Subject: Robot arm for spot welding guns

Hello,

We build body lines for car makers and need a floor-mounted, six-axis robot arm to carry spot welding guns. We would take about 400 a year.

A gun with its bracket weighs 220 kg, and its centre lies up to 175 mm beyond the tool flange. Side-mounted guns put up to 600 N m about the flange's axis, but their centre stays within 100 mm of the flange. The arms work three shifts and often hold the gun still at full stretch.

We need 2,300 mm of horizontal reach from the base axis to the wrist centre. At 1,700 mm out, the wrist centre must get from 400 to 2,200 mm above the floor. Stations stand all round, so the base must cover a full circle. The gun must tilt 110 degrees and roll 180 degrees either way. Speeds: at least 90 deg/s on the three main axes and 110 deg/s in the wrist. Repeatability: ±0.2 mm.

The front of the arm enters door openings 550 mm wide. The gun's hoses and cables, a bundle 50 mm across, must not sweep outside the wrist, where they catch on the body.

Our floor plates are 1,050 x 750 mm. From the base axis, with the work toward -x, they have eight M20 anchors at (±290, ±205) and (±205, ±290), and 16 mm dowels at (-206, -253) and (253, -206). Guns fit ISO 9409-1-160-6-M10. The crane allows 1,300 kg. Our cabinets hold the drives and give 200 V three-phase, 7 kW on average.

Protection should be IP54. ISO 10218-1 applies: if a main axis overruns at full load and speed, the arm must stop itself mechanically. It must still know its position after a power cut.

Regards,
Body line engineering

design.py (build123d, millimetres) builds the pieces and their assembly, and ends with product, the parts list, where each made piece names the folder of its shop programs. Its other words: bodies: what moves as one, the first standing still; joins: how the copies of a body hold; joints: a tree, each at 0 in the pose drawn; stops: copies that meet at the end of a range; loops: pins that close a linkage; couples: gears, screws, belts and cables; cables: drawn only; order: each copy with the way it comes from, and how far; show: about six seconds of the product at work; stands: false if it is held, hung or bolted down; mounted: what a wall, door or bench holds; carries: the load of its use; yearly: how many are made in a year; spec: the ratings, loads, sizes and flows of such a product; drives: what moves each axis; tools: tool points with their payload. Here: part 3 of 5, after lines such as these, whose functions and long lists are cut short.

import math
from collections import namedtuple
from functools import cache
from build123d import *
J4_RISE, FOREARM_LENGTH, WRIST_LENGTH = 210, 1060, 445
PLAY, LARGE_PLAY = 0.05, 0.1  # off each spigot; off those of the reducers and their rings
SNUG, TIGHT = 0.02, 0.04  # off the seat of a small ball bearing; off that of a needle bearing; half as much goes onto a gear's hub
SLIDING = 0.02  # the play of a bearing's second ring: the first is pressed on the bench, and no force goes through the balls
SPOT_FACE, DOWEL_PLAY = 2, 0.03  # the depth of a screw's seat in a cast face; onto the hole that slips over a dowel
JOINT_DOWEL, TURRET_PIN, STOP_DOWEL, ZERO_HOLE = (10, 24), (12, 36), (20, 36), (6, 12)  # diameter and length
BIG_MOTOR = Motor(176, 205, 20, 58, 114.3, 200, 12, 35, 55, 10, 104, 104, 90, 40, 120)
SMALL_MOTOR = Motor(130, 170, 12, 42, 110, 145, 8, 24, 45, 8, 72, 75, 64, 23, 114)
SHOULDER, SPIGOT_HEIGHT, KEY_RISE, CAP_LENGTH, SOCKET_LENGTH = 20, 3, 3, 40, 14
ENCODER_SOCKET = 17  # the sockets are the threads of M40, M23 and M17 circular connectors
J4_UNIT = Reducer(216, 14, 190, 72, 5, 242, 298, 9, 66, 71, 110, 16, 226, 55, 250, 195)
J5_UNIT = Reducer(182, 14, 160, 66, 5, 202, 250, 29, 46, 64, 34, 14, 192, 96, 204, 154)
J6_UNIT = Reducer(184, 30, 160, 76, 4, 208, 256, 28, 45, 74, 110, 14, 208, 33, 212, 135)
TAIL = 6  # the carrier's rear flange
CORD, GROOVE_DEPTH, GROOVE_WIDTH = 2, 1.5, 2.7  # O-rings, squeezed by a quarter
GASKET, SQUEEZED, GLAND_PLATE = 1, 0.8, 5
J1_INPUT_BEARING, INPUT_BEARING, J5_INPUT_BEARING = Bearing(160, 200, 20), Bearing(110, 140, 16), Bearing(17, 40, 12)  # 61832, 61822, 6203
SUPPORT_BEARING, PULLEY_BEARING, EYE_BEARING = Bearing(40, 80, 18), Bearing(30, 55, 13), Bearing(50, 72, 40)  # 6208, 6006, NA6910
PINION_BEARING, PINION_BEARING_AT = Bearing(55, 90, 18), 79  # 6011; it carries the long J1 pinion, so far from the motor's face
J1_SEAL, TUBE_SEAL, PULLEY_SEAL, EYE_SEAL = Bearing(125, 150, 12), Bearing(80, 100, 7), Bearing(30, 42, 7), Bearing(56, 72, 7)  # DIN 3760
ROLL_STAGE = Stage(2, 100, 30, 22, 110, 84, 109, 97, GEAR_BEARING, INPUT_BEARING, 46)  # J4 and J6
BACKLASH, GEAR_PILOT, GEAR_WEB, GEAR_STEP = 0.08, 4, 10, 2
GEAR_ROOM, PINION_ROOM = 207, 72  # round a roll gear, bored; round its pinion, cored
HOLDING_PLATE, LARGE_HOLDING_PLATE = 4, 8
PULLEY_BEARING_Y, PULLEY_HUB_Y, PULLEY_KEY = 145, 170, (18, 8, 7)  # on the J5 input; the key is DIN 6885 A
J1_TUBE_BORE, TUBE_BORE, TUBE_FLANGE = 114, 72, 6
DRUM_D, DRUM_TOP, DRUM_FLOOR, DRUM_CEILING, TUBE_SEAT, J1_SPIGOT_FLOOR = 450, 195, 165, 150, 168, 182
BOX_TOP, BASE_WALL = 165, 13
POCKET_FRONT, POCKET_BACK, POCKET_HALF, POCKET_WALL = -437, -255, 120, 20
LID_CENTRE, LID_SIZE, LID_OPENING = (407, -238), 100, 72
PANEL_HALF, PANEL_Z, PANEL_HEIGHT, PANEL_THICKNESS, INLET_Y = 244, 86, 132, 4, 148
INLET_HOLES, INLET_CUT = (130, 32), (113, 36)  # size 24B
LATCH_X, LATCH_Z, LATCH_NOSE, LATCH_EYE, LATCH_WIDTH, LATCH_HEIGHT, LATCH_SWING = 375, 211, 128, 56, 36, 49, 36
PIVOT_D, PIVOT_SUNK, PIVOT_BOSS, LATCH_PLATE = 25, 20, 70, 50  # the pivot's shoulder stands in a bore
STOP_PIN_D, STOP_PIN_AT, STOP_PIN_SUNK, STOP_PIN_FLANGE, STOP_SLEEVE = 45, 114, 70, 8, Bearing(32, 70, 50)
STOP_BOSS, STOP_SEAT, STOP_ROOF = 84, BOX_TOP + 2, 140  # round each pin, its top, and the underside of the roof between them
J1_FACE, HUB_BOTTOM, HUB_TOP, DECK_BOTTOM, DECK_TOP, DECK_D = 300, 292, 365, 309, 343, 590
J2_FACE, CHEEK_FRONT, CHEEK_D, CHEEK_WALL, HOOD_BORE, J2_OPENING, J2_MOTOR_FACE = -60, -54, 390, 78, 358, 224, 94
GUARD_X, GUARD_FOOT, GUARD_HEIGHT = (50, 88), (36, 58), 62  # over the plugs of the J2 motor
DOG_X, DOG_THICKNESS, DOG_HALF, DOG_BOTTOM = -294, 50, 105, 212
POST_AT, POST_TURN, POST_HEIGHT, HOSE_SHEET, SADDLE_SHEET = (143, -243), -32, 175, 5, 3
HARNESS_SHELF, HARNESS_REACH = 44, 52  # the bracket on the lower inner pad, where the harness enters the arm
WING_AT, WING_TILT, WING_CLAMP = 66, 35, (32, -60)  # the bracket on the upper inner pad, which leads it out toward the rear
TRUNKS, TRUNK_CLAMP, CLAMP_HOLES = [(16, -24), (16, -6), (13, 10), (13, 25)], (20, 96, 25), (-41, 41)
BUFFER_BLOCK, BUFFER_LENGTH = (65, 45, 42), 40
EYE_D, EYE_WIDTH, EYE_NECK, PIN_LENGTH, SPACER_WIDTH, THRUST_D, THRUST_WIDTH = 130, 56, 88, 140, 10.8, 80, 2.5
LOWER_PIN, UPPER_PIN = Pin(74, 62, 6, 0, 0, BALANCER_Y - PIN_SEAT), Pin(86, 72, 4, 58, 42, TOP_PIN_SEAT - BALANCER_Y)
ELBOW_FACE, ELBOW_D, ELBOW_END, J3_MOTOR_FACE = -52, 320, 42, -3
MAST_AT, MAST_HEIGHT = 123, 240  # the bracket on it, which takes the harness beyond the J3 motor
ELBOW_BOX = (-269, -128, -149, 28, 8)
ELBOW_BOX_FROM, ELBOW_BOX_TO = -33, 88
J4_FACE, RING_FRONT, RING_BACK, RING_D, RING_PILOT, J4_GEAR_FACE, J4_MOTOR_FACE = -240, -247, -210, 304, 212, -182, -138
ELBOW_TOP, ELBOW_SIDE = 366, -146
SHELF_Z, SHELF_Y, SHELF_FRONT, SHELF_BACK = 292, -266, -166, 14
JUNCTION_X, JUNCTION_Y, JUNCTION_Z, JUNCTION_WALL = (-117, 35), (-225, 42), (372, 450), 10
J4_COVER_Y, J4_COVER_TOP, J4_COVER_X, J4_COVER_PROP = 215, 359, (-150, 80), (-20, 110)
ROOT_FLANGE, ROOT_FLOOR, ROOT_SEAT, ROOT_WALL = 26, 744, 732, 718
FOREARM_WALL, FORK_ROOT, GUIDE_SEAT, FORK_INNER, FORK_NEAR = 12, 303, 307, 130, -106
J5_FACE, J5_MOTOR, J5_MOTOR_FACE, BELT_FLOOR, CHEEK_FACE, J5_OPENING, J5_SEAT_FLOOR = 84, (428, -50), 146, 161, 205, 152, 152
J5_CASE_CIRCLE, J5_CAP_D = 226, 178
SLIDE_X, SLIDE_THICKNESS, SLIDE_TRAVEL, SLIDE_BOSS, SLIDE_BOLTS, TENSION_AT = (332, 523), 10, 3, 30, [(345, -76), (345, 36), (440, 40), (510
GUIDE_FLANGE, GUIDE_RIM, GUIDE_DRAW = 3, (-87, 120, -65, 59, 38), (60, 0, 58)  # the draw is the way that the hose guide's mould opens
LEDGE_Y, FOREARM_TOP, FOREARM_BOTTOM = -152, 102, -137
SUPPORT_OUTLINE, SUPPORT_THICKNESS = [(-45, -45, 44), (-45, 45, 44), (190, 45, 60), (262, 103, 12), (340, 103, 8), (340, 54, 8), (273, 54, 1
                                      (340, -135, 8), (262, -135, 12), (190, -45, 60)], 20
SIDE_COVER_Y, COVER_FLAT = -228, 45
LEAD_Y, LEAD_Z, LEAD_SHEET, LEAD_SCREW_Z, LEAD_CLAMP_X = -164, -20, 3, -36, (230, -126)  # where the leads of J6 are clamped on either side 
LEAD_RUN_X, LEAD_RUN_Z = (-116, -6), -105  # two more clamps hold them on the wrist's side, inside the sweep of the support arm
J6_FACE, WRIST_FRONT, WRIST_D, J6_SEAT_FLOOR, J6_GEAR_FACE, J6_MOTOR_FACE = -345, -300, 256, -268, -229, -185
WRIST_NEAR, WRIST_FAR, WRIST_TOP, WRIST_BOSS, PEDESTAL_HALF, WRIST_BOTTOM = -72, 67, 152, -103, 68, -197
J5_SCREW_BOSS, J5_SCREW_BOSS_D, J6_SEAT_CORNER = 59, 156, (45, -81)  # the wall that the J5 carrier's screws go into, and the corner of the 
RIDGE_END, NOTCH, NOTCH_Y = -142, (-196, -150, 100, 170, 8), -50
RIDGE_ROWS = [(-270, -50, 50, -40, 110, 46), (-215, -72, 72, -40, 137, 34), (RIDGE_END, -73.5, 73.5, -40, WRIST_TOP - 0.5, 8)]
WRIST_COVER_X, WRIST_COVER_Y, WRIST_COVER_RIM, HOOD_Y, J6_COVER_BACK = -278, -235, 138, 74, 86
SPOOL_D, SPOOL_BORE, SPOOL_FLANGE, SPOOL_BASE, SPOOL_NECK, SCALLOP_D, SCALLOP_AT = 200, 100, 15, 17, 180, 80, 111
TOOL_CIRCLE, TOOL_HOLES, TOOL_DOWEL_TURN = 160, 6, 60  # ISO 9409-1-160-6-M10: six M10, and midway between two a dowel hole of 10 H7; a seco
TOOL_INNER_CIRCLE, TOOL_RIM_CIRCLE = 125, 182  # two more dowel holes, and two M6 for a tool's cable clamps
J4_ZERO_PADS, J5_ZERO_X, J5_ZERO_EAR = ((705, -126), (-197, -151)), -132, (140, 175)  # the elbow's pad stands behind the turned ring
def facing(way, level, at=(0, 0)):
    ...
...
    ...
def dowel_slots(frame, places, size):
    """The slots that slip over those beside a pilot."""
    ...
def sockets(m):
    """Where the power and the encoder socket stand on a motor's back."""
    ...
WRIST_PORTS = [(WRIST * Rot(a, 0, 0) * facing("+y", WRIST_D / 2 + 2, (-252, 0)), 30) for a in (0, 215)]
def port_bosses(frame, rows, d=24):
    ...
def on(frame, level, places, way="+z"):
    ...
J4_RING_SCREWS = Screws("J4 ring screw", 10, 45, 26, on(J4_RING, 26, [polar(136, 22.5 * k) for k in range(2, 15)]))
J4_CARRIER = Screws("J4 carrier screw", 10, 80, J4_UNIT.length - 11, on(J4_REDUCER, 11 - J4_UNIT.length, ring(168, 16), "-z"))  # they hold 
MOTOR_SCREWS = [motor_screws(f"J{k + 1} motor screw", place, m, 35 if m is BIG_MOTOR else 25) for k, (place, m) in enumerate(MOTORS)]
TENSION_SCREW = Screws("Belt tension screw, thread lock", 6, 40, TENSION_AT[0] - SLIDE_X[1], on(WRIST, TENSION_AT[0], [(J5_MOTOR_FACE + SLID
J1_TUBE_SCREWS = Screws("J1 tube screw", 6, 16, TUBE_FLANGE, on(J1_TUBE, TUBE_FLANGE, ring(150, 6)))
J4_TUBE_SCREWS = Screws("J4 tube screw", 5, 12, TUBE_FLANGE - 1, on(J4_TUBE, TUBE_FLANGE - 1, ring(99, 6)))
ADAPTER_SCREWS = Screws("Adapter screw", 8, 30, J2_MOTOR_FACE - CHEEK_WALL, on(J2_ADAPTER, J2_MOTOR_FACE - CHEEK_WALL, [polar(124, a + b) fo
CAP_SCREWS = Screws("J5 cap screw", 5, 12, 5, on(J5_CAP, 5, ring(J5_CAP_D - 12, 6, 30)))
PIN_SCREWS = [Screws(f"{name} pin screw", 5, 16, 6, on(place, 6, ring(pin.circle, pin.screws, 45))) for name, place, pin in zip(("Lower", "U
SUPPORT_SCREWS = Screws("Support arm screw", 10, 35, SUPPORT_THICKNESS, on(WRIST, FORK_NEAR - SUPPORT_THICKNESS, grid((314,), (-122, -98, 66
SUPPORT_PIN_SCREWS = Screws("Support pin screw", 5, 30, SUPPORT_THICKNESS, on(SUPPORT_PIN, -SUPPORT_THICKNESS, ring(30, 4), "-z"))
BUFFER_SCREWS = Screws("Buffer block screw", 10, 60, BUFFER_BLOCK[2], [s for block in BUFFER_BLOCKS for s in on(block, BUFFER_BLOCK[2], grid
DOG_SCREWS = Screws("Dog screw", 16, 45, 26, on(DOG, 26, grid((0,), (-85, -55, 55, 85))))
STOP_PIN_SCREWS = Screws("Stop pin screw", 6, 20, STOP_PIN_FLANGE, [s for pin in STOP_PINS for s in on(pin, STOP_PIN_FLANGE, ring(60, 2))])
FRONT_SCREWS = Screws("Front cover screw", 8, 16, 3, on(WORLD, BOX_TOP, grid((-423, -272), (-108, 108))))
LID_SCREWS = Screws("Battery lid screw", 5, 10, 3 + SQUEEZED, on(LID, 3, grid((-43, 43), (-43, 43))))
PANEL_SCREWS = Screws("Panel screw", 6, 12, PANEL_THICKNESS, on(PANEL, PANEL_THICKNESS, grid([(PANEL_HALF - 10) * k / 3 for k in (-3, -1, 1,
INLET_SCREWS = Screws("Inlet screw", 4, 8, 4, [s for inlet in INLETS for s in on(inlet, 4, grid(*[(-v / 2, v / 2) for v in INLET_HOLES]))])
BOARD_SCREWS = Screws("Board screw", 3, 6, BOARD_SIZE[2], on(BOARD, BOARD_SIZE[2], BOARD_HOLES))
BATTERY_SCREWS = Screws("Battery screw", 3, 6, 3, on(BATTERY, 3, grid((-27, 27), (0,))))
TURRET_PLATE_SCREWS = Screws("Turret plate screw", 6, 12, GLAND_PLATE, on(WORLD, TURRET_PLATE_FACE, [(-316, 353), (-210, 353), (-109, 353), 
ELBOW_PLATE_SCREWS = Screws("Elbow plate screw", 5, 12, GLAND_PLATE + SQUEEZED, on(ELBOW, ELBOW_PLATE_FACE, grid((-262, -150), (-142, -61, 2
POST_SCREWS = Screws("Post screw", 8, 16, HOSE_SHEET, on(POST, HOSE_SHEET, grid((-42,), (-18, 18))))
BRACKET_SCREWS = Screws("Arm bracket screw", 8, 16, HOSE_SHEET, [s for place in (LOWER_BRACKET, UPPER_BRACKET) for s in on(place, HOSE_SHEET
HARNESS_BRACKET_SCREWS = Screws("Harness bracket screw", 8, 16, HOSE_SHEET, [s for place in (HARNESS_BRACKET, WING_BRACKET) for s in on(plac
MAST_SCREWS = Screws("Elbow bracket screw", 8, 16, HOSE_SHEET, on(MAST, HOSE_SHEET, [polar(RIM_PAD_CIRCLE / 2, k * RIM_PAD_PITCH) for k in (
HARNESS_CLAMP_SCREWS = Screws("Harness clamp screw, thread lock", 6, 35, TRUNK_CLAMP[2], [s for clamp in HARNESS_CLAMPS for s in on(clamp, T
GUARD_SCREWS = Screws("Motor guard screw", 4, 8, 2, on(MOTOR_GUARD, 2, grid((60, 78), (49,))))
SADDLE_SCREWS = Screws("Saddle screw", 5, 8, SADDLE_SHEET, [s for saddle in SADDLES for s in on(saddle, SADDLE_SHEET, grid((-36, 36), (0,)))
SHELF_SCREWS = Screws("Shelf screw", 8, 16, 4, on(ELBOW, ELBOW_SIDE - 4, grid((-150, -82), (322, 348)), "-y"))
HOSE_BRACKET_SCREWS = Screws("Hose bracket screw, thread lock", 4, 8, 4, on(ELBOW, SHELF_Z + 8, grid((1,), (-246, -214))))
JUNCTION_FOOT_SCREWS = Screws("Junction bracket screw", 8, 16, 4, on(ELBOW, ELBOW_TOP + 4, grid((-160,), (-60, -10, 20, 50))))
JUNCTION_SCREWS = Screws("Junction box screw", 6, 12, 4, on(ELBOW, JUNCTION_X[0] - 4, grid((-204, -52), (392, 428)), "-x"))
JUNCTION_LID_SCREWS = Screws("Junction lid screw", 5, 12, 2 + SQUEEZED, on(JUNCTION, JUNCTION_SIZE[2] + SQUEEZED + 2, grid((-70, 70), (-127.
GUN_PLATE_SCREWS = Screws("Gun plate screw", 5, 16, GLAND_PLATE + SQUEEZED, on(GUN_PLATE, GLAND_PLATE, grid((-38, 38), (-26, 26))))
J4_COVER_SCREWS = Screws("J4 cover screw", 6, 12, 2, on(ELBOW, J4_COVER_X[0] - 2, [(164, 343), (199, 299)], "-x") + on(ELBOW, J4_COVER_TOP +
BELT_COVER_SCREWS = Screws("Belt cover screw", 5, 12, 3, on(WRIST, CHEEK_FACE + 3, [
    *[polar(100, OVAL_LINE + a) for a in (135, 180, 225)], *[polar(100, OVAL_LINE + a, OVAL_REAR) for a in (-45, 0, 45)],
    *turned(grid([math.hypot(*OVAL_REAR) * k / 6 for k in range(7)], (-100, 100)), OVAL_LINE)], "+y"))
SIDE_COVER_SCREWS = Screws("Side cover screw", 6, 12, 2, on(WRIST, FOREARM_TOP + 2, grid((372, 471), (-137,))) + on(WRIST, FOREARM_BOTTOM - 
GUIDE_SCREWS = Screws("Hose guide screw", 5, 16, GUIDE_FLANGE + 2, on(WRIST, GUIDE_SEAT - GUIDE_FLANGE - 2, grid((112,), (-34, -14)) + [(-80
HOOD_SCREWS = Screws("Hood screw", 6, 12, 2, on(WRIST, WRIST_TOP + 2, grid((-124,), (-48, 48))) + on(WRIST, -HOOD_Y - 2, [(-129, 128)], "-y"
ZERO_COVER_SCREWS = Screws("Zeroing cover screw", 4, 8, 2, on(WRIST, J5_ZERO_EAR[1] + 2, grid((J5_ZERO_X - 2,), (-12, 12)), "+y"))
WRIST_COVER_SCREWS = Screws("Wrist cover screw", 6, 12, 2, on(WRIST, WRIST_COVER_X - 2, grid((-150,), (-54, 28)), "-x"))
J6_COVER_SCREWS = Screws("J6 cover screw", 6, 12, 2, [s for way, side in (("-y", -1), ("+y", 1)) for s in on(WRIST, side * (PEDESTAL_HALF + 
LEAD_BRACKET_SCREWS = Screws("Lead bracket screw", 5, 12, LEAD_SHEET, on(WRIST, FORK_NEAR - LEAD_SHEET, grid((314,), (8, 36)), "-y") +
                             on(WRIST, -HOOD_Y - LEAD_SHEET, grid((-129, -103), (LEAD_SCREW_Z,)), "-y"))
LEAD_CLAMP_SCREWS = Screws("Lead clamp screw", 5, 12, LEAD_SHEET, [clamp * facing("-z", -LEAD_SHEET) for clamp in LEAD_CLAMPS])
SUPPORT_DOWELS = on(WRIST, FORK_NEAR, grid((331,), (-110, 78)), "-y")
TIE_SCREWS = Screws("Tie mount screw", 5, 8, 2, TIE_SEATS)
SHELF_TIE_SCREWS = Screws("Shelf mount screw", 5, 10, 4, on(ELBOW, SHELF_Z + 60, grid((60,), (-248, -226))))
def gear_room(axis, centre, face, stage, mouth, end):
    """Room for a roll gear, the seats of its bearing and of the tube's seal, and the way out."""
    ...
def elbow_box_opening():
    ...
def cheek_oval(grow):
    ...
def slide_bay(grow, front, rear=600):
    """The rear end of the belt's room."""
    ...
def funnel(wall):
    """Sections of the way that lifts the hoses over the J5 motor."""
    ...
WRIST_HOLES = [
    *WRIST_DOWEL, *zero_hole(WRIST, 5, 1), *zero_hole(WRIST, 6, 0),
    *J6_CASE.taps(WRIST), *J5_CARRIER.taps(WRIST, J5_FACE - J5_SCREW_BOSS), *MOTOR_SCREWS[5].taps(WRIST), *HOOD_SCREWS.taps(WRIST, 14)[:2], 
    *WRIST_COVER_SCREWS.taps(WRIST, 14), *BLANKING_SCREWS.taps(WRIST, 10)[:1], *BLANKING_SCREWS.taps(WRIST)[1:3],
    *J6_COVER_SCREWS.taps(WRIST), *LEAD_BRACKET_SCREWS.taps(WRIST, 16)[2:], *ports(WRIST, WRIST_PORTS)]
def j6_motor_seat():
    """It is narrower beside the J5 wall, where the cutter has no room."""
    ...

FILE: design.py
@cache
def wrist_casting():
    r, back = WRIST_D / 2, J6_MOTOR_FACE
    with BuildPart() as wrist:
        # hose tunnel, open to the rear, between the two J5 walls
        pad("y", outline([(RIDGE_END, -57), (RIDGE_END, WRIST_TOP + 9), (-111, WRIST_TOP + 9), (-40, 55, 40), (52, 55, 50), (52, -57, 50)]), -HOOD_Y - 1, HOOD_Y + 1)
        pad("x", oblong(-HOOD_Y, HOOD_Y, -80, WRIST_TOP, 5), RIDGE_END, 60, Mode.INTERSECT)
        add(flowing("x", RIDGE_ROWS, 6))
        pad("z", oblong(-200, RIDGE_END, 1 - HOOD_Y, HOOD_Y - 1), -57, 0)
        pocket("y", outline([(back + 4, -46), (back + 4, 122, 12), (-140, WRIST_TOP - 14, 12), (100, WRIST_TOP - 14), (100, -46)]), WRIST_NEAR + 14, WRIST_FAR - 3)
        pocket("z", oblong(-70, 100, WRIST_NEAR + 14, WRIST_FAR - 3), -100, 0)
        pad("y", oblong(back, RIDGE_END - 1, NOTCH[2] - 10, WRIST_TOP - 12), WRIST_NEAR + 10, NOTCH_Y + 10)
        pocket("y", oblong(*NOTCH), -HOOD_Y - 2, NOTCH_Y)
        pad("y", outline([(-250, -56), (-250, 84), (-60, 84), (0, 0), (-80, -56)]), WRIST_FAR, J5_FACE - 1)
        pad("y", circles(210), WRIST_FAR + 3, J5_FACE + 3)
        pad("y", circles(J5_SCREW_BOSS_D), J5_SCREW_BOSS, J5_FACE)
        pocket("y", circles(J5_SCREW_BOSS_D), 0, J5_SCREW_BOSS)
        pad("y", circles(100), WRIST_NEAR + 2, WRIST_BOSS)
        # J6 gear case, the pinion's nose, the motor's seat and the ear of the side cover
        spin([(0, WRIST_FRONT), (r, WRIST_FRONT), (r, -222, 40), (r - 26, back - 3, 6), (0, back - 3)], "x")
        spin([(0, -254), (27, -254, 8), (45, -240, 10), (48, back - 3), (0, back - 3)], "x", J6_MOTOR_AT)
        pad("y", outline([(-226, -100), (-208, -186, 10), (-196, WRIST_BOTTOM + 2), (back - 2, WRIST_BOTTOM + 2), (back - 2, -64), (-226, -64)]), -PEDESTAL_HALF, PEDESTAL_HALF)
        pad("x", j6_motor_seat(), back - 4, back)
        pad("x", circles(112), back - 10, back + 4)
        pad("x", oblong(-168, -110, -70, 44, 12), WRIST_COVER_X, WRIST_COVER_X + 14)
        port_bosses(WRIST, WRIST_PORTS)
        gear_room("x", (0, 0), J6_GEAR_FACE, ROLL_STAGE, (WRIST_FRONT, (J6_UNIT.body, J6_SEAT_FLOOR, 1)), back + 5)
        seat("x", J6_MOTOR_AT, back, (SMALL_MOTOR.spigot, back - 4, 1), (PINION_ROOM, back - 50), (40, back - 60))
        seat("y", (0, 0), J5_FACE + 3, (J5_UNIT.head, J5_FACE, 1))
        seat("y", (0, 0), WRIST_BOSS, (SUPPORT_BEARING.outside - SNUG, WRIST_BOSS + SUPPORT_BEARING.width, 1), (68, WRIST_NEAR))
    return wrist.part


def make_wrist_body():
    with BuildPart() as wrist:
        add(wrist_casting())
        drill(WRIST_HOLES)
    return wrist.part


JUNCTION_HOLES = [*JUNCTION_LID_SCREWS.taps(JUNCTION), *JUNCTION_SCREWS.taps(JUNCTION, JUNCTION_WALL), *GUN_PLATE_SCREWS.taps(JUNCTION, JUNCTION_WALL + 3),
                  *tapped(within(JUNCTION, [JUNCTION_INLET]), 32, JUNCTION_WALL, True, 1.5)]


@cache
def junction_casting():
    x, y, z = JUNCTION_SIZE[0] / 2, JUNCTION_SIZE[1] / 2, JUNCTION_SIZE[2]
    with BuildPart() as box:
        pad("z", oblong(-x, x, -y, y, 4), 0, z)
        pocket("z", oblong(JUNCTION_WALL - x, x - JUNCTION_WALL, JUNCTION_WALL - y, y - JUNCTION_WALL, 10), z, 7, edge=4)
        pocket("y", circles(46, (22, z / 2)), -y, JUNCTION_WALL - y)
    return box.part


def make_junction_box():
    with BuildPart() as box:
        add(junction_casting())
        drill(JUNCTION_HOLES)
    return box.part


# ================================================================ turned and milled pieces, and the gears
def make_round(profile, holes=()):
    with BuildPart() as piece:
        spin(profile)
        if holes:
            drill(holes)
    return piece.part


def involute_teeth(module, count):
    """The outline of a 20 degree spur gear with a tooth on +x."""
    pitch = module * count / 2
    base, root, tip = pitch * math.cos(math.radians(20)), pitch - 1.25 * module, pitch + module
    unwound = lambda r: math.degrees(math.tan(a := math.acos(min(base / r, 1))) - a)
    half = lambda r: 90 / count - math.degrees(BACKLASH / 2 / pitch) + unwound(pitch) - unwound(r)
    foot = root + 0.2 * module
    edges = []
    for k in range(count):
        at = lambda r, angle: Vector(*polar(r, 360 * k / count + angle))
        middle, gap = (foot + tip) / 2, 180 / count
        edges += [Edge.make_three_point_arc(at(foot, -half(foot)), at(middle, -half(middle)), at(tip, -half(tip))),
                  Edge.make_three_point_arc(at(tip, -half(tip)), at(tip, 0), at(tip, half(tip))),
                  Edge.make_three_point_arc(at(tip, half(tip)), at(middle, half(middle)), at(foot, half(foot))),
                  Edge.make_three_point_arc(at(foot, half(foot)), at(root, gap), at(foot, 2 * gap - half(foot)))]
    return Face(Wire(edges))


def hub_size(s):
    return s.bearing.bore + TIGHT / 2


def gear_profile(s, outside):
    face = s.width - GEAR_PILOT
    hub, end = hub_size(s) / 2, face + GEAR_STEP + s.bearing.width
    return [(s.sleeve / 2 + 1, -GEAR_PILOT), (outside / 2, -GEAR_PILOT), (outside / 2, face), (hub + 4, face), (hub + 4, face + GEAR_STEP), (hub, face + GEAR_STEP),
            (hub, end - 1), (hub - 1, end), (s.recess / 2, end), (s.recess / 2, GEAR_WEB), (s.bore / 2, GEAR_WEB), (s.bore / 2, 0), (s.sleeve / 2, 0), (s.sleeve / 2, 1 - GEAR_PILOT)]


def gear_holes(s):
    return plain(mouths("+z", GEAR_WEB, ring(s.circle, 8)), CLEARANCE[6], GEAR_WEB)


def make_centre_gear(s):
    with BuildPart() as gear:
        spin(gear_profile(s, s.module * (s.teeth - 4)))
        pad("z", involute_teeth(s.module, s.teeth) - circles(s.module * (s.teeth - 6)), -GEAR_PILOT, s.width - GEAR_PILOT)
        drill(gear_holes(s))
    return gear.part


def keyway(m, start, end):
    pocket("z", oblong(0, m.shaft / 2 + KEY_RISE + 0.3, -m.key / 2, m.key / 2), start, end)


def pinion_bore(s, m):
    """From the motor's shoulder on; a long pinion takes its holding plate in a recess."""
    return [(m.shaft + 0.02, m.tip + 1, 0.5)] + [(m.shaft + 10, s.pinion_end)] * (s.pinion_end > m.tip + 1)


def pinion_shank(s):
    """Where the teeth begin, and the steps up to them: a long pinion has a journal and a shoulder for its bearing."""
    teeth_from, b = s.pinion_end - s.width - 4, PINION_BEARING
    return teeth_from, [(b.bore - 2, PINION_BEARING_AT), (b.bore + SNUG / 2, PINION_BEARING_AT + b.width), (b.bore + 3, teeth_from)] * (teeth_from > SHOULDER)


def make_pinion(s, m):
    teeth_from, shank = pinion_shank(s)
    with BuildPart() as pinion:
        pad("z", involute_teeth(s.module, s.pinion), teeth_from, s.pinion_end)
        if shank:
            spin(steps(SHOULDER, *shank))
        seat("z", (0, 0), SHOULDER, *pinion_bore(s, m))
        keyway(m, SHOULDER, s.pinion_end)
    return pinion.part


def holding_plate_profile(m):
    screw, thickness = (8, LARGE_HOLDING_PLATE) if m is BIG_MOTOR else (6, HOLDING_PLATE)
    return hoop(CLEARANCE[screw], m.shaft + 8, 0, thickness, 0.5)


def tube_profile(bore, outside, flange, thickness, spigot, length):
    a, b, c = bore / 2, outside / 2, flange / 2
    back = [(a + 1, -spigot), (b - 1, -spigot), (b - PLAY / 2, 1 - spigot), (b - PLAY / 2, 0), (c, 0)] if spigot else [(a + 1, 0), (c - 1, 0), (c, 1)]
    return [(a, 1 - spigot), *back, (c, thickness), (b, thickness), (b, length - 3), (b - 1, length), (a + 1, length), (a, length - 1)]


J1_TUBE_PROFILE = tube_profile(J1_TUBE_BORE, J1_SEAL.bore, 166, TUBE_FLANGE, 8, HUB_TOP + 4 - TUBE_SEAT)
J4_TUBE_PROFILE = tube_profile(TUBE_BORE, TUBE_SEAL.bore, 112, TUBE_FLANGE - 1, 8, FOREARM_LENGTH + J4_MOTOR_FACE + 8 - ROOT_SEAT)
J6_TUBE_PROFILE = tube_profile(TUBE_BORE, TUBE_SEAL.bore, 104.09, 11, 0, J6_MOTOR_FACE + 8 - J6_FACE + 12)
J1_TUBE_HOLES, J4_TUBE_HOLES = J1_TUBE_SCREWS.clear(J1_TUBE), J4_TUBE_SCREWS.clear(J4_TUBE)

ADAPTER_HEIGHT = J2_MOTOR_FACE - CHEEK_WALL
ADAPTER_PROFILE = [(BIG_MOTOR.spigot / 2, -8), (J2_OPENING / 2 - 1, -8), ((J2_OPENING - LARGE_PLAY) / 2, -7), ((J2_OPENING - LARGE_PLAY) / 2, 0), (136, 0), (136, ADAPTER_HEIGHT - 1),
                   (135, ADAPTER_HEIGHT), (BIG_MOTOR.spigot / 2 + 1, ADAPTER_HEIGHT), (BIG_MOTOR.spigot / 2, ADAPTER_HEIGHT - 1)]
ADAPTER_HOLES = ADAPTER_SCREWS.clear(J2_ADAPTER) + MOTOR_SCREWS[1].taps(J2_ADAPTER, ADAPTER_HEIGHT + 8)

RING_HEIGHT, RING_FLOOR = RING_BACK - RING_FRONT, RING_BACK - J4_FACE
RING_BORE = INPUT_BEARING.outside + 2  # it passes over the input's bearing
RING_PROFILE = [(RING_BORE / 2, -4), (RING_PILOT / 2 - 1, -4), ((RING_PILOT - LARGE_PLAY) / 2, -3), ((RING_PILOT - LARGE_PLAY) / 2, 0), (RING_D / 2, 0), (RING_D / 2, RING_HEIGHT - 2),
                (RING_D / 2 - 2, RING_HEIGHT), (J4_UNIT.body / 2 + 2, RING_HEIGHT), (J4_UNIT.body / 2 + 2, RING_FLOOR + 3), (J4_UNIT.head / 2 + 0.5, RING_FLOOR + 3),
                (J4_UNIT.head / 2, RING_FLOOR + 2.5), (J4_UNIT.head / 2, RING_FLOOR), (RING_BORE / 2, RING_FLOOR)]
RING_HOLES = J4_RING_SCREWS.sunk(J4_RING, RING_HEIGHT - J4_RING_SCREWS.grip) + J4_CARRIER.taps(J4_RING, RING_FLOOR + 4)

# The bearing slides in from the inside, up to a shoulder; the seal lies beyond it.
CAP_END, CAP_SHOULDER = PULLEY_BEARING_Y - BELT_FLOOR, PULLEY_BEARING_Y + PULLEY_BEARING.width - BELT_FLOOR
CAP_SEAT, CAP_SEAL_END = (PULLEY_BEARING.outside + SLIDING) / 2, CAP_SHOULDER + 1 + PULLEY_SEAL.width
CAP_PROFILE = [(CAP_SEAT + 1, CAP_END), (34, CAP_END), (34, -7), (J5_OPENING / 2 - 1, -7), ((J5_OPENING - PLAY) / 2, -6), ((J5_OPENING - PLAY) / 2, 0), (J5_CAP_D / 2, 0), (J5_CAP_D / 2, 5),
               (30, 5), (28, CAP_SEAL_END + 2), (18, CAP_SEAL_END + 2), (18, CAP_SEAL_END), (PULLEY_SEAL.outside / 2, CAP_SEAL_END), (PULLEY_SEAL.outside / 2, CAP_SHOULDER + 1.5),
               (PULLEY_SEAL.outside / 2 + 0.5, CAP_SHOULDER + 1), (24.5, CAP_SHOULDER + 1), (24.5, CAP_SHOULDER), (CAP_SEAT, CAP_SHOULDER), (CAP_SEAT, CAP_END + 1)]
CAP_HOLES = CAP_SCREWS.clear(J5_CAP)


def pin_profile(pin):
    r, collar, flange = (EYE_BEARING.bore - 0.04) / 2, (pin.collar - PLAY) / 2, pin.flange / 2
    shoulder = [(r, -pin.collar_length), (collar - 1, -pin.collar_length), (collar, 1 - pin.collar_length), (collar, 0)] if pin.collar else [(r, 0)]
    return [(0, -PIN_LENGTH), (r - 1.5, -PIN_LENGTH), (r, 3 - PIN_LENGTH), *shoulder, (flange, 0), (flange, 5), (flange - 1, 6), (0, 6)]

def grease_way(pin):
    """From the nipple, whose thread also takes a puller, to the side of the pin that bears no load."""
    return [Bore(Pos(0, 0, 6), 9, pin.middle + 10, False, "drill", 10, 1, 10), *plain(mouths("+x", EYE_BEARING.bore / 2, [(0, -pin.middle)]), 4, 22)]


PIN_HOLES = [screws.clear(place) + grease_way(pin) for screws, place, pin in zip(PIN_SCREWS, PINS, (LOWER_PIN, UPPER_PIN))]

# Either side of a needle bearing's inner ring: the seal runs on it, and its flange guides the eye. Ring and spacers leave 0.4 between the fork's machined faces
SPACER_PROFILE = [(EYE_BEARING.bore / 2 + 0.1, 0), (EYE_SEAL.bore / 2 - 0.5, 0), (EYE_SEAL.bore / 2, 1), (EYE_SEAL.bore / 2, SPACER_WIDTH - THRUST_WIDTH),
                  (THRUST_D / 2, SPACER_WIDTH - THRUST_WIDTH), (THRUST_D / 2, SPACER_WIDTH), (EYE_BEARING.bore / 2 + 0.1, SPACER_WIDTH)]

SUPPORT_GAP, SUPPORT_JOURNAL = WRIST_BOSS - FORK_NEAR, SUPPORT_BEARING.bore - SLIDING
SUPPORT_PIN_PROFILE = [(0, -8), (7, -8), (7.99, -7), (7.99, 0), (24, 0), (24, SUPPORT_GAP), (SUPPORT_JOURNAL / 2, SUPPORT_GAP),
                       (SUPPORT_JOURNAL / 2, SUPPORT_GAP + SUPPORT_BEARING.width), (SUPPORT_JOURNAL / 2 - 1, SUPPORT_GAP + SUPPORT_BEARING.width + 1), (0, SUPPORT_GAP + SUPPORT_BEARING.width + 1)]
SUPPORT_PIN_HOLES = SUPPORT_PIN_SCREWS.taps(SUPPORT_PIN)

SPOOL_LENGTH = WRIST_LENGTH + J6_FACE
SPOOL_PROFILE = [(J6_UNIT.head / 2 + 0.5, -3), (SPOOL_D / 2, -3), (SPOOL_D / 2, SPOOL_BASE), (SPOOL_NECK / 2, SPOOL_BASE), (SPOOL_NECK / 2, SPOOL_LENGTH - SPOOL_FLANGE),
                 (SPOOL_D / 2, SPOOL_LENGTH - SPOOL_FLANGE), (SPOOL_D / 2, SPOOL_LENGTH - 1), (SPOOL_D / 2 - 1, SPOOL_LENGTH), (SPOOL_BORE / 2 + 1, SPOOL_LENGTH),
                 (SPOOL_BORE / 2, SPOOL_LENGTH - 1), (SPOOL_BORE / 2, 12), (52, 12), (52, 1), (53, 0), (J6_UNIT.head / 2, 0), (J6_UNIT.head / 2, -2.5)]
SCALLOPS = ring(2 * SCALLOP_AT, 6, 30)
TOOL_FACE = Pos(0, 0, SPOOL_LENGTH)
SPOOL_HOLES = [*plain(mouths("-z", 0, ring(164, 6, 30)), CLEARANCE[12], SPOOL_BASE), *dowel_slots(SPOOL, JOINT_DOWELS[4:5], JOINT_DOWEL), *zero_hole(SPOOL, 6, 1),
               *tapped(on(TOOL_FACE, 0, ring(TOOL_CIRCLE, TOOL_HOLES, TOOL_DOWEL_TURN - 30)), 10, SPOOL_FLANGE, True),
               *plain(on(TOOL_FACE, 0, ring(TOOL_CIRCLE, 2, TOOL_DOWEL_TURN) + ring(TOOL_INNER_CIRCLE, 2, TOOL_DOWEL_TURN + 90)), 10, 15, False, "ream"),
               *tapped(on(TOOL_FACE, 0, ring(TOOL_RIM_CIRCLE, 2, TOOL_DOWEL_TURN + 80)), 6, SPOOL_FLANGE, True)]


def make_flange_spool():
    with BuildPart() as spool:
        spin(SPOOL_PROFILE)
        pocket("z", circles(SCALLOP_D, *SCALLOPS), SPOOL_BASE, SPOOL_LENGTH - SPOOL_FLANGE)
        drill(SPOOL_HOLES)
    return spool.part


DOG_FOOT, DOG_FINGER, DOG_HEIGHT = 26, 24, DECK_BOTTOM - DOG_BOTTOM
DOG_OUTLINE = [(-DOG_HALF, 0), (DOG_HALF, 0), (DOG_HALF, DOG_FOOT), (DOG_FINGER, DOG_FOOT, 12), (DOG_FINGER, DOG_HEIGHT, 8), (-DOG_FINGER, DOG_HEIGHT, 8), (-DOG_FINGER, DOG_FOOT, 12), (-DOG_HALF, DOG_FOOT)]
DOG_HOLES = DOG_SCREWS.clear(DOG) + dowel_holes(DOG, STOP_DOWELS[:1], STOP_DOWEL)


def make_stop_dog():
    with BuildPart() as dog:
        pad("x", outline(DOG_OUTLINE), -DOG_THICKNESS / 2, DOG_THICKNESS / 2)
        drill(DOG_HOLES)
    return dog.part


BLOCK_HOLES = BUFFER_SCREWS.clear(BUFFER_BLOCKS[0])[:4] + tapped(within(BUFFER_BLOCKS[0], BUFFERS[:2]), 8, 10) + dowel_holes(BUFFER_BLOCKS[0], STOP_DOWELS[1:2], STOP_DOWEL)


def make_buffer_block():
    with BuildPart() as block:
        Box(*BUFFER_BLOCK, align=(Align.CENTER, Align.CENTER, Align.MIN))
        drill(BLOCK_HOLES)
    return block.part


LATCH_HOLES = plain([Pos(0, 0, LATCH_HEIGHT)], PIVOT_D, LATCH_HEIGHT, kind="ream")


def latch_outline():
    return oval((0, 0), LATCH_EYE, (-LATCH_NOSE, 0), LATCH_WIDTH)


def make_swing_stop():
    with BuildPart() as stop:
        pad("z", latch_outline(), 0, LATCH_HEIGHT)
        drill(LATCH_HOLES)
    return stop.part


def stop_pin_profile():
    r, neck, shoulder = (STOP_PIN_D - PLAY) / 2, STOP_SLEEVE.bore / 2, LATCH_Z - STOP_SEAT
    top, flange = shoulder + STOP_SLEEVE.width, STOP_BOSS / 2 - 5
    return [(0, -STOP_PIN_SUNK), (r - 1, -STOP_PIN_SUNK), (r, 1 - STOP_PIN_SUNK), (r, 0), (flange, 0), (flange, STOP_PIN_FLANGE), (r + 2, STOP_PIN_FLANGE), (r, STOP_PIN_FLANGE + 4),
            (r, shoulder), (neck, shoulder), (neck, top - 2), (neck - 1, top), (0, top)]


STOP_PIN_HOLES = STOP_PIN_SCREWS.clear(STOP_PINS[0])[:2]


# ================================================================ flat pieces: they lie on z = 0
Plate = namedtuple("Plate", "thickness sketch holes")
SUPPORT_ARM, BELT_COVER = WRIST * facing("-y", FORK_NEAR), WRIST * facing("-y", CHEEK_FACE + 3)
TURRET_LID, ELBOW_LID, JUNCTION_LID = facing("-y", TURRET_PLATE_FACE), ELBOW * facing("-y", ELBOW_PLATE_FACE), JUNCTION * Pos(0, 0, JUNCTION_SIZE[2] + SQUEEZED)
# Gaskets are drawn as cut, before their lids squeeze them.
JUNCTION_GASKET, LID_GASKET, GUN_GASKET = (lid * Pos(0, 0, -SQUEEZED) for lid in (JUNCTION_LID, LID, GUN_PLATE))
ELBOW_GASKET = ELBOW * facing("-y", ELBOW_BOX_TO + GASKET)
MOTOR_PLATE, GUIDE_RING = WRIST * facing("-y", J5_MOTOR_FACE + SLIDE_THICKNESS), WRIST * facing("+x", GUIDE_SEAT - GUIDE_SCREWS.grip)
ZERO_COVER = WRIST * facing("-y", J5_ZERO_EAR[1] + 2)
JUNCTION_PLAN = [s * v / 2 for v in JUNCTION_SIZE[:2] for s in (-1, 1)]


def pierced(screws, frame, thickness, d=0):
    return plain([Pos(p.position.X, p.position.Y, thickness) for p in within(frame, screws.seats)], d or CLEARANCE[screws.d], thickness)


def gland_holes(places, d):
    return tapped(mouths("+z", GLAND_PLATE, places), d, GLAND_PLATE, True, 1.5)


def gasket(lid, opening, screws, frame):
    return Plate(GASKET, plate(lid).sketch - opening, pierced(screws, frame, GASKET))


@cache
def plate(name):
    if name == "Battery lid":
        return Plate(3, square(LID_SIZE, 5), pierced(LID_SCREWS, LID, 3) + plain(mouths("+z", 3, STANDOFFS), 4.2, 3) + BATTERY_SCREWS.taps(LID, 3))
    if name == "Battery gasket":
        return gasket("Battery lid", square(LID_OPENING + 4, 8), LID_SCREWS, LID_GASKET)
    if name == "Connector panel":
        wide, high = (v / 2 for v in INLET_CUT)
        return Plate(PANEL_THICKNESS, oblong(-PANEL_HALF, PANEL_HALF, -PANEL_HEIGHT / 2, PANEL_HEIGHT / 2, 6) - [oblong(y - wide, y + wide, -high, high, 3) for y in (-INLET_Y, 0, INLET_Y)],
                     PANEL_SCREWS.clear(PANEL) + INLET_SCREWS.taps(PANEL, PANEL_THICKNESS))
    if name == "Turret gland plate":
        return Plate(GLAND_PLATE, outline([(-323, 345, 8), (-387, 432, 16), (-387, 470, 6), (-101, 470, 6), (-101, 345, 6)]), pierced(TURRET_PLATE_SCREWS, TURRET_LID, GLAND_PLATE) +
                     gland_holes(TURRET_GLANDS[:2], 25) + gland_holes(TURRET_GLANDS[2:], 20))
    if name == "Elbow gland plate":
        return Plate(GLAND_PLATE, oblong(ELBOW_BOX[0], -140, *ELBOW_BOX[2:]), pierced(ELBOW_PLATE_SCREWS, ELBOW_LID, GLAND_PLATE) +
                     gland_holes(ELBOW_GLANDS[1:2], 25) + gland_holes(ELBOW_GLANDS[::2], 20) + gland_holes(TRUNK_GLANDS, 32))
    if name == "Elbow gasket":
        return gasket("Elbow gland plate", elbow_box_opening(), ELBOW_PLATE_SCREWS, ELBOW_GASKET)
    if name == "Junction gasket":
        return gasket("Junction lid", oblong(*[v - math.copysign(12, v) for v in JUNCTION_PLAN], 8), JUNCTION_LID_SCREWS, JUNCTION_GASKET)
    if name == "Junction lid":
        return Plate(2, oblong(*JUNCTION_PLAN, 4), pierced(JUNCTION_LID_SCREWS, JUNCTION_LID, 2))
    if name == "Gun gland plate":
        return Plate(GLAND_PLATE, oblong(-47, 47, -35, 35, 4), pierced(GUN_PLATE_SCREWS, GUN_PLATE, GLAND_PLATE) + gland_holes([(0, 0)], 32))
    if name == "Gun gasket":
        return gasket("Gun gland plate", circles(48), GUN_PLATE_SCREWS, GUN_GASKET)
    if name == "Belt cover":
        return Plate(3, cheek_oval(0), pierced(BELT_COVER_SCREWS, BELT_COVER, 3))
    if name == "Zeroing cover":
        return Plate(2, oblong(J5_ZERO_X - 10, J5_ZERO_X + 6, -17, 17, 5), pierced(ZERO_COVER_SCREWS, ZERO_COVER, 2))
    if name == "Guide clamp ring":
        return Plate(2, Pos(0, -GUIDE_FLANGE) * (oblong(*GUIDE_RIM) - oblong(-68, 88, -57, 47, 40)), pierced(GUIDE_SCREWS, GUIDE_RING, 2))
    if name == "J5 motor plate":
        slots = [oval((x - SLIDE_TRAVEL, z), CLEARANCE[8], (x + SLIDE_TRAVEL, z), CLEARANCE[8]) for x, z in SLIDE_BOLTS]
        return Plate(SLIDE_THICKNESS, slide_bay(-17, *SLIDE_X) - circles(SMALL_MOTOR.spigot + 0.5, J5_MOTOR) - slots,
                     MOTOR_SCREWS[4].taps(MOTOR_PLATE, SLIDE_THICKNESS) + tapped(within(MOTOR_PLATE, TENSION_SCREW.seats, TENSION_SCREW.grip), 6, 20))
    if name == "Support arm":
        return Plate(SUPPORT_THICKNESS, outline(SUPPORT_OUTLINE), [
            *SUPPORT_SCREWS.clear(SUPPORT_ARM), *pierced(SUPPORT_PIN_SCREWS, SUPPORT_ARM, SUPPORT_THICKNESS), *plain([Pos(0, 0, SUPPORT_THICKNESS)], 16, SUPPORT_THICKNESS, kind="ream"),
            *plain(within(SUPPORT_ARM, SUPPORT_DOWELS, -SUPPORT_THICKNESS), 8 + DOWEL_PLAY, SUPPORT_THICKNESS, kind="ream")])


def make_plate(name):
    with BuildPart() as piece:
        extrude(plate(name).sketch, plate(name).thickness, dir=(0, 0, 1))
        drill(plate(name).holes)
    return piece.part


# ================================================================ bent covers and brackets, each in the frame that it is placed by
def facets(axis, start, end, section):
    return [strip(axis, start, end, a, b) for a, b in zip(section, section[1:])]


def lead_holes(k):
    return LEAD_BRACKET_SCREWS.clear(WRIST)[2 * k:2 * k + 2] + LEAD_CLAMP_SCREWS.clear(WRIST)[k:1 + 3 * k]


@cache
def sheet(name):
    if name == "Front cover":
        x, z, y = POCKET_FRONT - 3, BOX_TOP - 3, POCKET_HALF
        return Sheet(3, [panel("z", z, [(x, -y), (POCKET_BACK - 1, -y), (POCKET_BACK - 1, y), (x, y)]), strip("y", -y, y, (x, z), (x, 8))], FRONT_SCREWS.clear(WORLD))
    if name == "Hose post":
        return Sheet(HOSE_SHEET, [panel("z", 0, [(-64, -32), (-36, -40), (4, -40), (4, 40), (-36, 40), (-64, 32)]),
                                  panel("x", 4, [(-40, 0), (40, 0), (40, 30), (30, POST_HEIGHT), (-30, POST_HEIGHT), (-40, 30)])], POST_SCREWS.clear(POST) + SADDLE_SCREWS.taps(POST, HOSE_SHEET)[:2])
    if name == "Lower hose bracket":
        return Sheet(HOSE_SHEET, [panel("z", 0, [(-34, -26), (34, -26), (34, 13), (-34, 13)]), strip("x", -34, 34, (-26, 0), (-58, 40)),
                                  panel("z", 40, [(-34, -58), (34, -58), (46, -68), (46, -96), (-46, -96), (-46, -68)])],
                     BRACKET_SCREWS.clear(LOWER_BRACKET)[:2] + SADDLE_SCREWS.taps(LOWER_BRACKET, HOSE_SHEET)[2:4])
    if name == "Upper hose bracket":
        tongue = [(Pos(0, UPPER_KINK, 0) * Rot(-UPPER_TILT, 0, 0) * Pos(a, b, 0)).position for a, b in ((-34, 0), (34, 0), (34, 36), (44, 48), (44, 76), (20, 92), (-20, 92), (-44, 76), (-44, 48), (-34, 36))]
        return Sheet(HOSE_SHEET, [panel("z", 0, [(-34, -13), (34, -13), (34, UPPER_KINK), (-34, UPPER_KINK)]), tongue],
                     BRACKET_SCREWS.clear(UPPER_BRACKET)[2:] + SADDLE_SCREWS.taps(UPPER_BRACKET, HOSE_SHEET)[4:])
    if name == "Hose shelf":
        a, b, z = SHELF_FRONT, SHELF_BACK, SHELF_Z
        hanging = [(a, z), (a + 4, 254), (-99, 184), (-79, 143), (-31, 124), (b, 154), (b, 193), (b + 18, 205), (b, z - 30), (b, z)]
        slot = [(b, -188), (-72, -188), (-81, -179), (-81, -167), (-72, -158), (-66, -158)]
        spare = (mouths("+z", z + 4, grid((-57, -28), (-217, -246)) + grid((a + 8,), (-176, -202, -228))) +  # for the clamps of the gun's hoses
                 mouths("-y", SHELF_Y - 4, [(a + 14, 257), (0, 257), (6, 213), (-8, 180), (-62, 153)]))
        return Sheet(4, [panel("z", z, [(a, SHELF_Y), (b, SHELF_Y), *slot, (-66, ELBOW_SIDE), (a, ELBOW_SIDE)]), panel("y", SHELF_Y, hanging), strip("x", a, -66, (ELBOW_SIDE, z), (ELBOW_SIDE, 360))],
                     SHELF_SCREWS.clear(ELBOW) + HOSE_BRACKET_SCREWS.taps(ELBOW, 4) + tapped(spare, 5, 4, True))
    if name == "Shelf hose bracket":
        z = SHELF_Z + 4
        return Sheet(4, [panel("z", z, [(-12, -260), (16, -260), (16, -200), (-12, -200)]), *facets("y", -260, -200, [(16, z), (42, z + 52), (76, z + 52), (76, z + 16)])],
                     HOSE_BRACKET_SCREWS.clear(ELBOW) + SHELF_TIE_SCREWS.clear(ELBOW))
    if name == "Junction bracket":
        x, z = JUNCTION_X[0], ELBOW_TOP
        return Sheet(4, [panel("z", z, [(-176, -104), (-132, -218), (x, -218), (x, -2), (x - 14, -2), (x - 14, 62), (-176, 62)]), panel("x", x, [(-218, z), (-2, z), (-2, 416), (-34, 440), (-218, 440)])],
                     JUNCTION_FOOT_SCREWS.clear(ELBOW) + JUNCTION_SCREWS.clear(ELBOW))
    if name == "J4 motor cover":
        (a, b), y, z = J4_COVER_X, J4_COVER_Y, J4_COVER_TOP
        front = panel("x", a, [(87, z), (172, z), (y - 3, z - 42), (y - 3, 285), (148, 285), (87, 336)])
        return Sheet(2, [panel("z", z, [(a, 87), (b, 87), (b, 174), (a, 174)]), front, *facets("x", a + 5, b, [(174, z), (y, z - 41), (y, 135)])], J4_COVER_SCREWS.clear(ELBOW))
    if name == "Forearm side cover":
        y, h, knee, back = SIDE_COVER_Y, COVER_FLAT, -165, 462
        slant = lambda side, level, front: [(164, y, side * h), (back, y, side * h), (back + 32, knee, level), (front, knee, level)]
        return Sheet(2, [panel("y", y, [(-70, -h), (back, -h), (back, h), (-70, h)]), slant(1, FOREARM_TOP, 316), slant(-1, FOREARM_BOTTOM, 350),
                         panel("z", FOREARM_TOP, [(346, knee), (back + 32, knee), (back + 32, -70), (346, -70)]), panel("z", FOREARM_BOTTOM, [(350, knee), (back + 32, knee), (back + 32, -112), (350, -112)]),
                         strip("z", 5 - h, h - 5, (back, y), (528, -180)), strip("z", 5 - h, h - 5, (528, -180), (528, -112))], SIDE_COVER_SCREWS.clear(WRIST) + TIE_SCREWS.clear(WRIST)[:1])
    if name == "Wrist side cover":
        x, y, h, knee, top = WRIST_COVER_X, WRIST_COVER_Y, COVER_FLAT, -178, WRIST_COVER_RIM
        slant = lambda s: [(x + 5, y, s * h), (-114, y, s * h), (-204, knee, s * top), (x + 0.5, knee, s * top), (x + 0.5, y + (knee - y) / 10, s * (h + (top - h) / 10))]
        rim = lambda s: panel("z", s * top, [(x + 0.5, knee), (-204, knee), (-204, -134), (x + 0.5, -134)])
        front = panel("x", x, [(y, 3 - h), (y, h - 3), (y + 3, h - 3), (y + 3, h + 8), (knee - 1, top + 2), (-84, top + 2), (-126, 64), (-133, 0), (-126, -64), (-126, -top - 2),
                               (knee - 1, -top - 2), (y + 3, -h - 8), (y + 3, 3 - h)])
        return Sheet(2, [panel("y", y, [(x, -h), (-62, -h), (-62, h), (x, h)]), front, slant(1), slant(-1), rim(1), rim(-1)], WRIST_COVER_SCREWS.clear(WRIST) + TIE_SCREWS.clear(WRIST)[1:4])
    if name == "Forearm lead bracket":  # its foot stands between the prongs of the support arm
        inner, outer, z, nose = FORK_NEAR, SIDE_COVER_Y + 1, LEAD_Z - LEAD_SHEET, -40
        beside, front = FORK_NEAR - SUPPORT_THICKNESS - 4, LEAD_CLAMP_X[0] - 14
        return Sheet(LEAD_SHEET, [panel("z", z, [(340, inner), (290, inner), (290, beside), (front, beside), (front, outer + 37), (front - 30, outer + 17), (nose, outer + 17), (nose, outer), (280, outer),
                                                 (280, outer + 17), (340, outer + 40)]),
                                  strip("x", nose, 280, (outer, z), (outer, -z)), panel("y", inner, [(290, z), (340, z), (340, 50), (300, 50), (290, 40)])], lead_holes(0))
    if name == "Wrist lead bracket":  # its outer flange backs the side cover
        inner, outer, z, front, rear = -HOOD_Y - LEAD_SHEET, WRIST_COVER_Y + 1, LEAD_Z - LEAD_SHEET, -140, -92
        low, high, end = LEAD_RUN_Z - 22, LEAD_RUN_Z + 22, LEAD_RUN_X[1] + 12
        return Sheet(LEAD_SHEET, [panel("z", z, [(rear, inner), (front, inner), (front, outer), (rear, outer)]), strip("x", front, rear, (outer, z), (outer, -z)),
                                  panel("y", inner, [(front, z), (rear, z), (rear, high + 16), (rear + 16, high), (end, high), (end, low), (front, low)])], lead_holes(1))
    if name == "Harness bracket":
        half = TRUNK_CLAMP[1] / 2
        return Sheet(HOSE_SHEET, [panel("z", 0, [(-half, -HARNESS_SHELF), (half, -HARNESS_SHELF), (half, 11), (-half, 11)]), strip("x", -half, half, (-HARNESS_SHELF, 0), (-HARNESS_SHELF, HARNESS_REACH))],
                     HARNESS_BRACKET_SCREWS.clear(HARNESS_BRACKET)[:2] + HARNESS_CLAMP_SCREWS.taps(HARNESS_BRACKET, HOSE_SHEET)[2:4])
    if name == "Upper harness bracket":
        end, low, high = WING_CLAMP[0] + 14, 34, WING_CLAMP[1] - TRUNK_CLAMP[1] / 2 - 2
        wing = [(WING * Pos(a, b, 0)).position for a, b in ((0, low), (16, low), (end, -8), (end, high), (18, high), (18, -30), (0, -12))]
        return Sheet(HOSE_SHEET, [panel("z", 0, [(-42, -12), (WING_AT, -12), (WING_AT, low), (40, low), (-42, 12)]), wing],
                     HARNESS_BRACKET_SCREWS.clear(WING_BRACKET)[2:] + HARNESS_CLAMP_SCREWS.taps(WING_BRACKET, HOSE_SHEET)[4:6])
    if name == "Elbow harness bracket":
        half, rim = TRUNK_CLAMP[1] / 2 + 2, ELBOW_D / 2
        return Sheet(HOSE_SHEET, [panel("z", 0, [(MAST_AT, -half), (rim - 8, -half), (rim, -18), (rim, 18), (rim - 8, half), (MAST_AT, half)]), strip("y", -half, half, (MAST_AT, 0), (MAST_AT, MAST_HEIGHT))],
                     MAST_SCREWS.clear(MAST) + HARNESS_CLAMP_SCREWS.taps(MAST, HOSE_SHEET)[6:])
    if name == "J2 motor guard":
        (a, b), (y, end), z = GUARD_X, GUARD_FOOT, GUARD_HEIGHT
        return Sheet(2, [panel("z", 0, [(a, y), (b, y), (b, end), (a, end)]), strip("x", a, b, (y, 0), (y, z)),
                         panel("z", z, [(a, y), (b, y), (b, -56), (a, -56), (a, -46), (78, -46), (78, -18), (a, -18), (a, 12), (79, 12), (79, 24), (a, 24)])], GUARD_SCREWS.clear(MOTOR_GUARD))
    if name == "Wrist hood":
        y, z = HOOD_Y, WRIST_TOP
        return Sheet(2, [panel("z", z, [(-140, -y), (37, -y), (37, y), (-140, y)]), panel("y", -y, [(-140, z), (37, z), (152, 32), (66, 32), (30, 56), (-30, 56), (-66, 32), (-140, 32)]),
                         panel("y", y, [(-140, z), (37, z), (80, 106), (-140, 106)])], HOOD_SCREWS.clear(WRIST) + TIE_SCREWS.clear(WRIST)[4:5])
    if name == "J6 motor cover":
        y, z, front, back = PEDESTAL_HALF, WRIST_BOTTOM, J6_MOTOR_FACE - 5, J6_COVER_BACK
        side = lambda s: panel("y", s * y, [(front, z), (back - 4, z), (back - 4, -150), (20, -150), (-20, -118), (front - 16, -118), (front - 16, -170), (front, -184)])
        return Sheet(2, [panel("z", z, [(front, y), (back, y), (back, -y), (front, -y)]), side(1), side(-1), strip("y", 4 - y, y - 4, (back, z), (back, -150))],
                     J6_COVER_SCREWS.clear(WRIST) + TIE_SCREWS.clear(WRIST)[5:] + plain(mouths("-z", z - 2, grid((-127, -1), (-52, -28))), CLEARANCE[5], 2))

def make_bent(name):
    with BuildPart() as piece:
        fold(sheet(name))
    return piece.part


GUIDE_HOLES = GUIDE_SCREWS.clear(WRIST, 2)
GUIDE_FRONT = Pos(-GUIDE_FLANGE, 0, -GUIDE_FLANGE * GUIDE_DRAW[2] / GUIDE_DRAW[0])


def guide_way():
    mouth, throat = funnel(3.6)
    return [GUIDE_FRONT * mouth, throat]


def guide_blank():
    a0, a1, b0, b1, r = GUIDE_RIM
    with BuildPart() as guide:
        loft(funnel(0.6))
        loft([place * Pos(GUIDE_SEAT, 0, 0) * (Plane.YZ * oblong(a0 + draft, a1 - draft, b0 + draft, b1 - draft, r - draft)) for place, draft in ((GUIDE_FRONT, 0), (Pos(), 0.06))])
        loft(guide_way(), mode=Mode.SUBTRACT)
    return guide.part


def make_hose_guide():
    with BuildPart() as guide:
        add(guide_blank())
        drill(GUIDE_HOLES)
    return guide.part


def make_backup_board():
    with BuildPart() as board:
        pad("z", oblong(-BOARD_SIZE[0] / 2, BOARD_SIZE[0] / 2, -BOARD_SIZE[1] / 2, BOARD_SIZE[1] / 2), 0, BOARD_SIZE[2])
        drill(BOARD_SCREWS.clear(BOARD, d=3.2))
    return board.part


# ================================================================ bought pieces; the teeth of reducers, pulleys and belt are left off
@cache
def make_cap_screw(d, length):
    head, key = CAP_HEAD[d]
    with BuildPart() as screw:
        spin([(0, -length), (d / 2 - 0.5, -length), (d / 2, 0.5 - length), (d / 2, 0), (head / 2, 0), (head / 2, 0.9 * d), (head / 2 - 0.1 * d, d), (0, d)])
        pocket("z", outline(ring(key / math.cos(math.pi / 6), 6)), 0.45 * d, d)
    return screw.part


def make_ring(inside, outside, width, lead=0):
    return make_round(hoop(inside, outside, 0, width, lead))


def make_dowel(d, length):
    return make_round(hoop(0, d, 0, length, 1))


def race(b):
    return b.bore + 0.32 * (b.outside - b.bore)


def ball_row(b, grow=0, mode=Mode.ADD):
    """The balls, drawn as one ring"""
    with Locations((0, 0, b.width / 2)):
        Torus((b.bore + b.outside) / 4, (b.outside - b.bore) / 7 + grow, mode=mode)


def make_inner_ring(b, balls=True):
    with BuildPart() as inner:
        spin(hoop(b.bore, race(b), 0, b.width))
        if balls:
            ball_row(b)
    return inner.part


def make_outer_ring(b, balls=True):
    with BuildPart() as outer:
        spin(hoop(race(b) + 0.1, b.outside, 0, b.width, 0.3))
        if balls:
            ball_row(b, 0.05, Mode.SUBTRACT)
    return outer.part


def make_greased_ring(b):
    """An inner ring with a groove in its bore, and a hole from there to the needles."""
    with BuildPart() as greased:
        spin(hoop(b.bore, race(b), 0, b.width))
        spin(hoop(b.bore - 2, b.bore + 2, b.width / 2 - 2, b.width / 2 + 2), mode=Mode.SUBTRACT)
        pocket("x", circles(3, (0, b.width / 2)), 0, b.outside)
    return greased.part


def make_o_ring(bore):
    """It lies in a groove in the face z = 0, and is drawn before it is squeezed."""
    with BuildPart() as o_ring:
        with Locations((0, 0, CORD / 2 - GROOVE_DEPTH)):
            Torus((bore + CORD) / 2, CORD / 2)
    return o_ring.part


def o_ring_groove(bore, start, end):
    spin(hoop(bore + CORD - GROOVE_WIDTH, bore + CORD + GROOVE_WIDTH, start, end), mode=Mode.SUBTRACT)


def make_lip_seal(b):
    a, c, w = b.bore / 2, (b.outside + 0.3) / 2, b.width
    return make_round([(a + 1, 0), (c, 0), (c, w), (c - 2, w), (c - 2, 2), (a + 3, 2), (a + 2, w - 1), (a - 0.2, w - 2)])


def motor_rooms(m):
    """Levels inside the frame: front of the stator, back of the stator, the wall before the brake."""
    front = -m.flange - 14
    return front, front - m.stack, front - m.stack - 14


def guard_taps(m):
    return GUARD_SCREWS.taps(BIG_MOTORS[1]) * (m is BIG_MOTOR)


def make_motor_frame(m):
    half, (_, _, wall) = m.square / 2, motor_rooms(m)
    corner = 0.09 * m.square
    with BuildPart() as frame:
        pad("z", outline([p for a in (0, 90, 180, 270) for p in turned([(half, half - corner), (half - corner, half)], a)]), -m.flange, 0)
        pad("z", outline([p for a in (0, 90, 180, 270) for p in turned([(half, m.notch, 2), (m.notch + 6, m.notch), (m.notch, m.notch + 6), (m.notch, half, 2)], a)]), -m.length, -m.flange)
        spin(hoop(0, m.spigot - PLAY, -1, SPIGOT_HEIGHT, 0.5))
        seat("z", (0, 0), SPIGOT_HEIGHT, (m.shaft + 6.1, -m.flange), (2 * m.notch * 1.3, wall), (m.shaft + 0.1, wall - 8), (2 * m.notch * 1.1, 8 - m.length), (12.1, -m.length))
        o_ring_groove(m.o_ring, 0, -GROOVE_DEPTH)
        for place, d in zip(sockets(m), (m.socket, ENCODER_SOCKET)):
            pad("z", circles(d, (place.position.X, place.position.Y)), -m.length - SOCKET_LENGTH, -m.length)
        drill(plain(mouths("+z", 0, ring(m.circle, 4, 45)), CLEARANCE[m.screw], m.flange) + guard_taps(m))
    return frame.part


def make_stator(m):
    front, back, _ = motor_rooms(m)
    a, b = m.rotor / 2 + 1, m.notch * 1.3
    return make_round([(a, back), (a + 3, back), (a + 3, back - 11), (b - 5, back - 11), (b - 5, back), (b, back), (b, front), (b - 5, front), (b - 5, front + 11), (a + 3, front + 11), (a + 3, front), (a, front)])


def shaft_tap(m):
    return tapped([Pos(0, 0, m.tip)], *((8, 19) if m is BIG_MOTOR else (6, 14)))


def make_rotor(m):
    front, back, wall = motor_rooms(m)
    with BuildPart() as rotor:
        spin(steps(m.tip, (m.shaft, SHOULDER, -0.5), (m.shaft + 6, front), (m.rotor, back), (m.shaft, wall - 22), (m.shaft + 30, wall - 27), (12, -m.length - 18)))
        pad("z", oblong(0, m.shaft / 2 + KEY_RISE, 0.02 - m.key / 2, m.key / 2 - 0.02), SHOULDER + 3, m.tip - 2)
        drill(shaft_tap(m))
    return rotor.part


def make_brake(m):
    wall, outside = motor_rooms(m)[2], m.notch * 1.1
    return make_round([(m.shaft / 2 + 1, wall - 8), (outside, wall - 8), (outside, 9 - m.length), (8, 9 - m.length), (8, wall - 27.3), (m.shaft / 2 + 17, wall - 27.3), (m.shaft / 2 + 17, wall - 21.7), (m.shaft / 2 + 1, wall - 21.7)])


def make_encoder(m):
    z, r = -m.length, m.cap / 2
    return make_round([(6.1, z), (r + 4, z), (r + 4, z - 8), (r, z - 10), (r, z - CAP_LENGTH, 4), (0, z - CAP_LENGTH), (0, z - 20), (6.1, z - 20)])


def make_plug(d):
    """Its back shell is drawn short"""
    return make_round([(d / 2, -10), (d / 2 + 2.5, -10), (d / 2 + 2.5, 6), (d / 2 - 1, 8), (d / 2 - 1, 22), (d / 2 - 3, 26), (0, 26), (0, 0), (d / 2, 0)])


def case_start(u):
    return u.proud + 14 * (u.seal >= u.body)


def race_depths(u):
    return u.head_depth + 1, u.length - TAIL - 1 - u.race
